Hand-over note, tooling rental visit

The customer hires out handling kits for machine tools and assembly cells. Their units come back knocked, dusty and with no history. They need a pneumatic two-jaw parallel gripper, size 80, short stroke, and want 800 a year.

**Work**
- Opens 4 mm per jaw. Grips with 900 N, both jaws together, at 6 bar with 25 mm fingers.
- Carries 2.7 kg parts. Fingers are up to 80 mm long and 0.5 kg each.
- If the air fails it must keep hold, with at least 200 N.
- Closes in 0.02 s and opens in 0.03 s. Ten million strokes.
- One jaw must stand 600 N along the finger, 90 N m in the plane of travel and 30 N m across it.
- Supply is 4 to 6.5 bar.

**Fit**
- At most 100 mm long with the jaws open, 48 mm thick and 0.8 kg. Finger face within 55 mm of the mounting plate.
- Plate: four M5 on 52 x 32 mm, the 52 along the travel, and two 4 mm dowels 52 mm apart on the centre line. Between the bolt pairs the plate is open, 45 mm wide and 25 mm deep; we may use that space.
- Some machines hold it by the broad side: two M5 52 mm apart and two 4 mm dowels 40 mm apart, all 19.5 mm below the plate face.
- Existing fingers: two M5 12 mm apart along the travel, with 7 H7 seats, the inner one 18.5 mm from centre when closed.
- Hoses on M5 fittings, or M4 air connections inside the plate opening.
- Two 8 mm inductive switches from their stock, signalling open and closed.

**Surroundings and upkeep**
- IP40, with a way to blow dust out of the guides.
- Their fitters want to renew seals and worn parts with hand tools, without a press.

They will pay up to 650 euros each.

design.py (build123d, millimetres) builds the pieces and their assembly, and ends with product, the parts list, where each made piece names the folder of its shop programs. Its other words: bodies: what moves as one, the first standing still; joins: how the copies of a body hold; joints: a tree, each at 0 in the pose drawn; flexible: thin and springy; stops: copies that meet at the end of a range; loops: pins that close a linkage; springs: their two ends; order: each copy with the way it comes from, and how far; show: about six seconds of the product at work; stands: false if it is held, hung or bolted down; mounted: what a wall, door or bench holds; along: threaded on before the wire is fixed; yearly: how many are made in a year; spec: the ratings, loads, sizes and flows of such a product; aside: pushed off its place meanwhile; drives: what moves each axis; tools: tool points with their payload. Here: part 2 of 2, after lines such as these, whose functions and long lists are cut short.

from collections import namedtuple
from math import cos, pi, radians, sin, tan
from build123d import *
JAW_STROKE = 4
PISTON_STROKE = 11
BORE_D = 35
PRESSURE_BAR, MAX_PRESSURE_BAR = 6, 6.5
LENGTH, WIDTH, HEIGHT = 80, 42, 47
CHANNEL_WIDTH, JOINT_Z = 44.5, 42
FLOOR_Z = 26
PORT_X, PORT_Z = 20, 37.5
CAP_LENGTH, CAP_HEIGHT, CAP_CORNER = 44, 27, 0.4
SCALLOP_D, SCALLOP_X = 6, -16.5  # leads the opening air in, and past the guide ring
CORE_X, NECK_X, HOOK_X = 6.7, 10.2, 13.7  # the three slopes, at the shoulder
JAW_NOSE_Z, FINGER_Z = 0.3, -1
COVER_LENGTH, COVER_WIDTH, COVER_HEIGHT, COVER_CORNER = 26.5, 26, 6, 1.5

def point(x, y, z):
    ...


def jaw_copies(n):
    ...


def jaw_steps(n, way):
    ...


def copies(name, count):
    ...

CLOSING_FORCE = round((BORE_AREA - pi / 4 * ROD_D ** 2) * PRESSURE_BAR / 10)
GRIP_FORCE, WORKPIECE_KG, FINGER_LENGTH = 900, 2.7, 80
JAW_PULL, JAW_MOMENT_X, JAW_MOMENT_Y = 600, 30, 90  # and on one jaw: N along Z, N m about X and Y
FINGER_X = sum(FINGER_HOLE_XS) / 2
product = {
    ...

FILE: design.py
    "order": [
        {"put": ["Housing-1"]},
        {"put": ["Port plug-1", "Port plug-2", "Drilling plug-1", "Purge plug-2"], "from": [0, 1, 0], "travel": 10},
        {"put": ["Purge plug-1", *copies("Sensor clamp", 2)], "from": [0, -1, 0], "travel": 22},
        {"put": copies("Clamp screw", 2), "from": [0, -1, 0], "travel": 16},
        # The rod seal is pushed straight down through the bush's seat, and the bush shuts it in
        {"put": ["Rod seal-1"], "from": [0, 0, 1], "travel": 32},
        {"put": ["Rod bush-1", "Spring washer-1", *copies("Cap pin", 2)], "from": [0, 0, 1], "travel": 32},
        *jaw_steps(1, 1),
        *jaw_steps(2, -1),
        {"put": ["Wedge hook-1"], "from": [0, 0, -1], "travel": 70,
         "aside": {copy: [way * HOOK_X, 0, 0] for n, way in ((1, 1), (2, -1)) for copy in jaw_copies(n)}},
        {"put": ["Closing spring-1", "Rod end seal-1"], "from": [0, 0, 1], "travel": 45},
        {"group": "piston", "steps": [
            {"put": ["Piston-1"]},
            {"put": ["Piston seal-1"], "from": [0, 0, -1], "travel": 10},
            {"put": ["Guide ring-1"], "from": [0, 0, 1], "travel": 10}]},
        # The piston is laid on the free spring; its screw then reaches 4 mm into the rod and draws it down
        {"put": ["@piston"], "from": [0, 0, 1], "travel": 35},
        {"put": ["Piston screw-1"], "from": [0, 0, 1], "travel": 34},
        {"put": ["Cap gasket-1"], "from": [0, 0, 1], "travel": 28},
        {"group": "cap", "steps": [
            {"put": ["Spring cap-1"]},
            {"put": copies("Direct port plug", 2), "from": [0, 0, 1], "travel": 8},
            {"put": ["Drilling plug-2"], "from": [0, 1, 0], "travel": 8}]},
        {"put": ["@cap"], "from": [0, 0, 1], "travel": 30},
        {"put": copies("Cap screw", 4), "from": [0, 0, 1], "travel": 38},
        {"put": ["Wedge cover-1"], "from": [0, 0, -1], "travel": 10},
        {"put": copies("Cover screw", 4), "from": [0, 0, -1], "travel": 14},
        {"put": ["Name plate-1"], "from": [0, -1, 0], "travel": 5},
        {"put": ["Name plate-2"], "from": [0, 1, 0], "travel": 5},
    ],
    "show": [
        {"move": {"piston": PISTON_STROKE}, "seconds": 1.2},
        {"move": {"piston": PISTON_STROKE / 4}, "seconds": 1},
        {"move": {"piston": PISTON_STROKE / 4}, "seconds": 0.8},
        {"move": {"piston": PISTON_STROKE}, "seconds": 1},
        {"move": {"piston": 0}, "seconds": 1},
        {"move": {"piston": PISTON_STROKE}, "seconds": 0.5},
        {"move": {"piston": 0}, "seconds": 0.5},
    ],
    "spec": {
        "grams": 680,
        "size": [LENGTH, WIDTH, COVER_HEIGHT + JOINT_Z + CAP_HEIGHT],
        "ip": 40,
        "mates": [["Housing-1", "M5"], ["Base jaw-1", "M5"], ["Base jaw-2", "M5"], ["Spring cap-1", "M4"]],
        "work": [{"drive": "piston", "by": "fluid", "out": jaw_name, "travel": JAW_STROKE, "newtons": GRIP_FORCE / 2, "rated": CLOSING_FORCE}
                 for jaw_name in ("right jaw", "left jaw")],
        "loads": [
            {"in": "Housing-1", "bar": MAX_PRESSURE_BAR},
            {"in": "Spring cap-1", "bar": MAX_PRESSURE_BAR},
            {"on": "Base jaw-2", "newtons": JAW_PULL, "way": [0, 0, -1], "at": point(-FINGER_X, 0, FINGER_Z)},
            # The rated moments, as forces on the tip of the longest finger
            *[{"on": "Base jaw-1", "newtons": 1000 * moment / FINGER_LENGTH, "way": way, "at": point(FINGER_X, 0, FINGER_Z - FINGER_LENGTH)}
              for moment, way in ((JAW_MOMENT_Y, [1, 0, 0]), (JAW_MOMENT_X, [0, 1, 0]))]],
        # Each port feeds one side of the piston and vents it again; the piston's seal keeps the two apart
        "flows": [
            {"of": "air", "bar": PRESSURE_BAR, "in": point(-PORT_X, 2 - WIDTH / 2, PORT_Z), "out": point(SCALLOP_X - SCALLOP_D / 4, 0, JOINT_Z + 4), "bore": 2},
            {"of": "air", "bar": PRESSURE_BAR, "in": point(PORT_X, 2 - WIDTH / 2, PORT_Z), "out": point(BORE_D / 2 - 1.5, 0, FLOOR_Z + 5), "bore": 2}],
    },
}
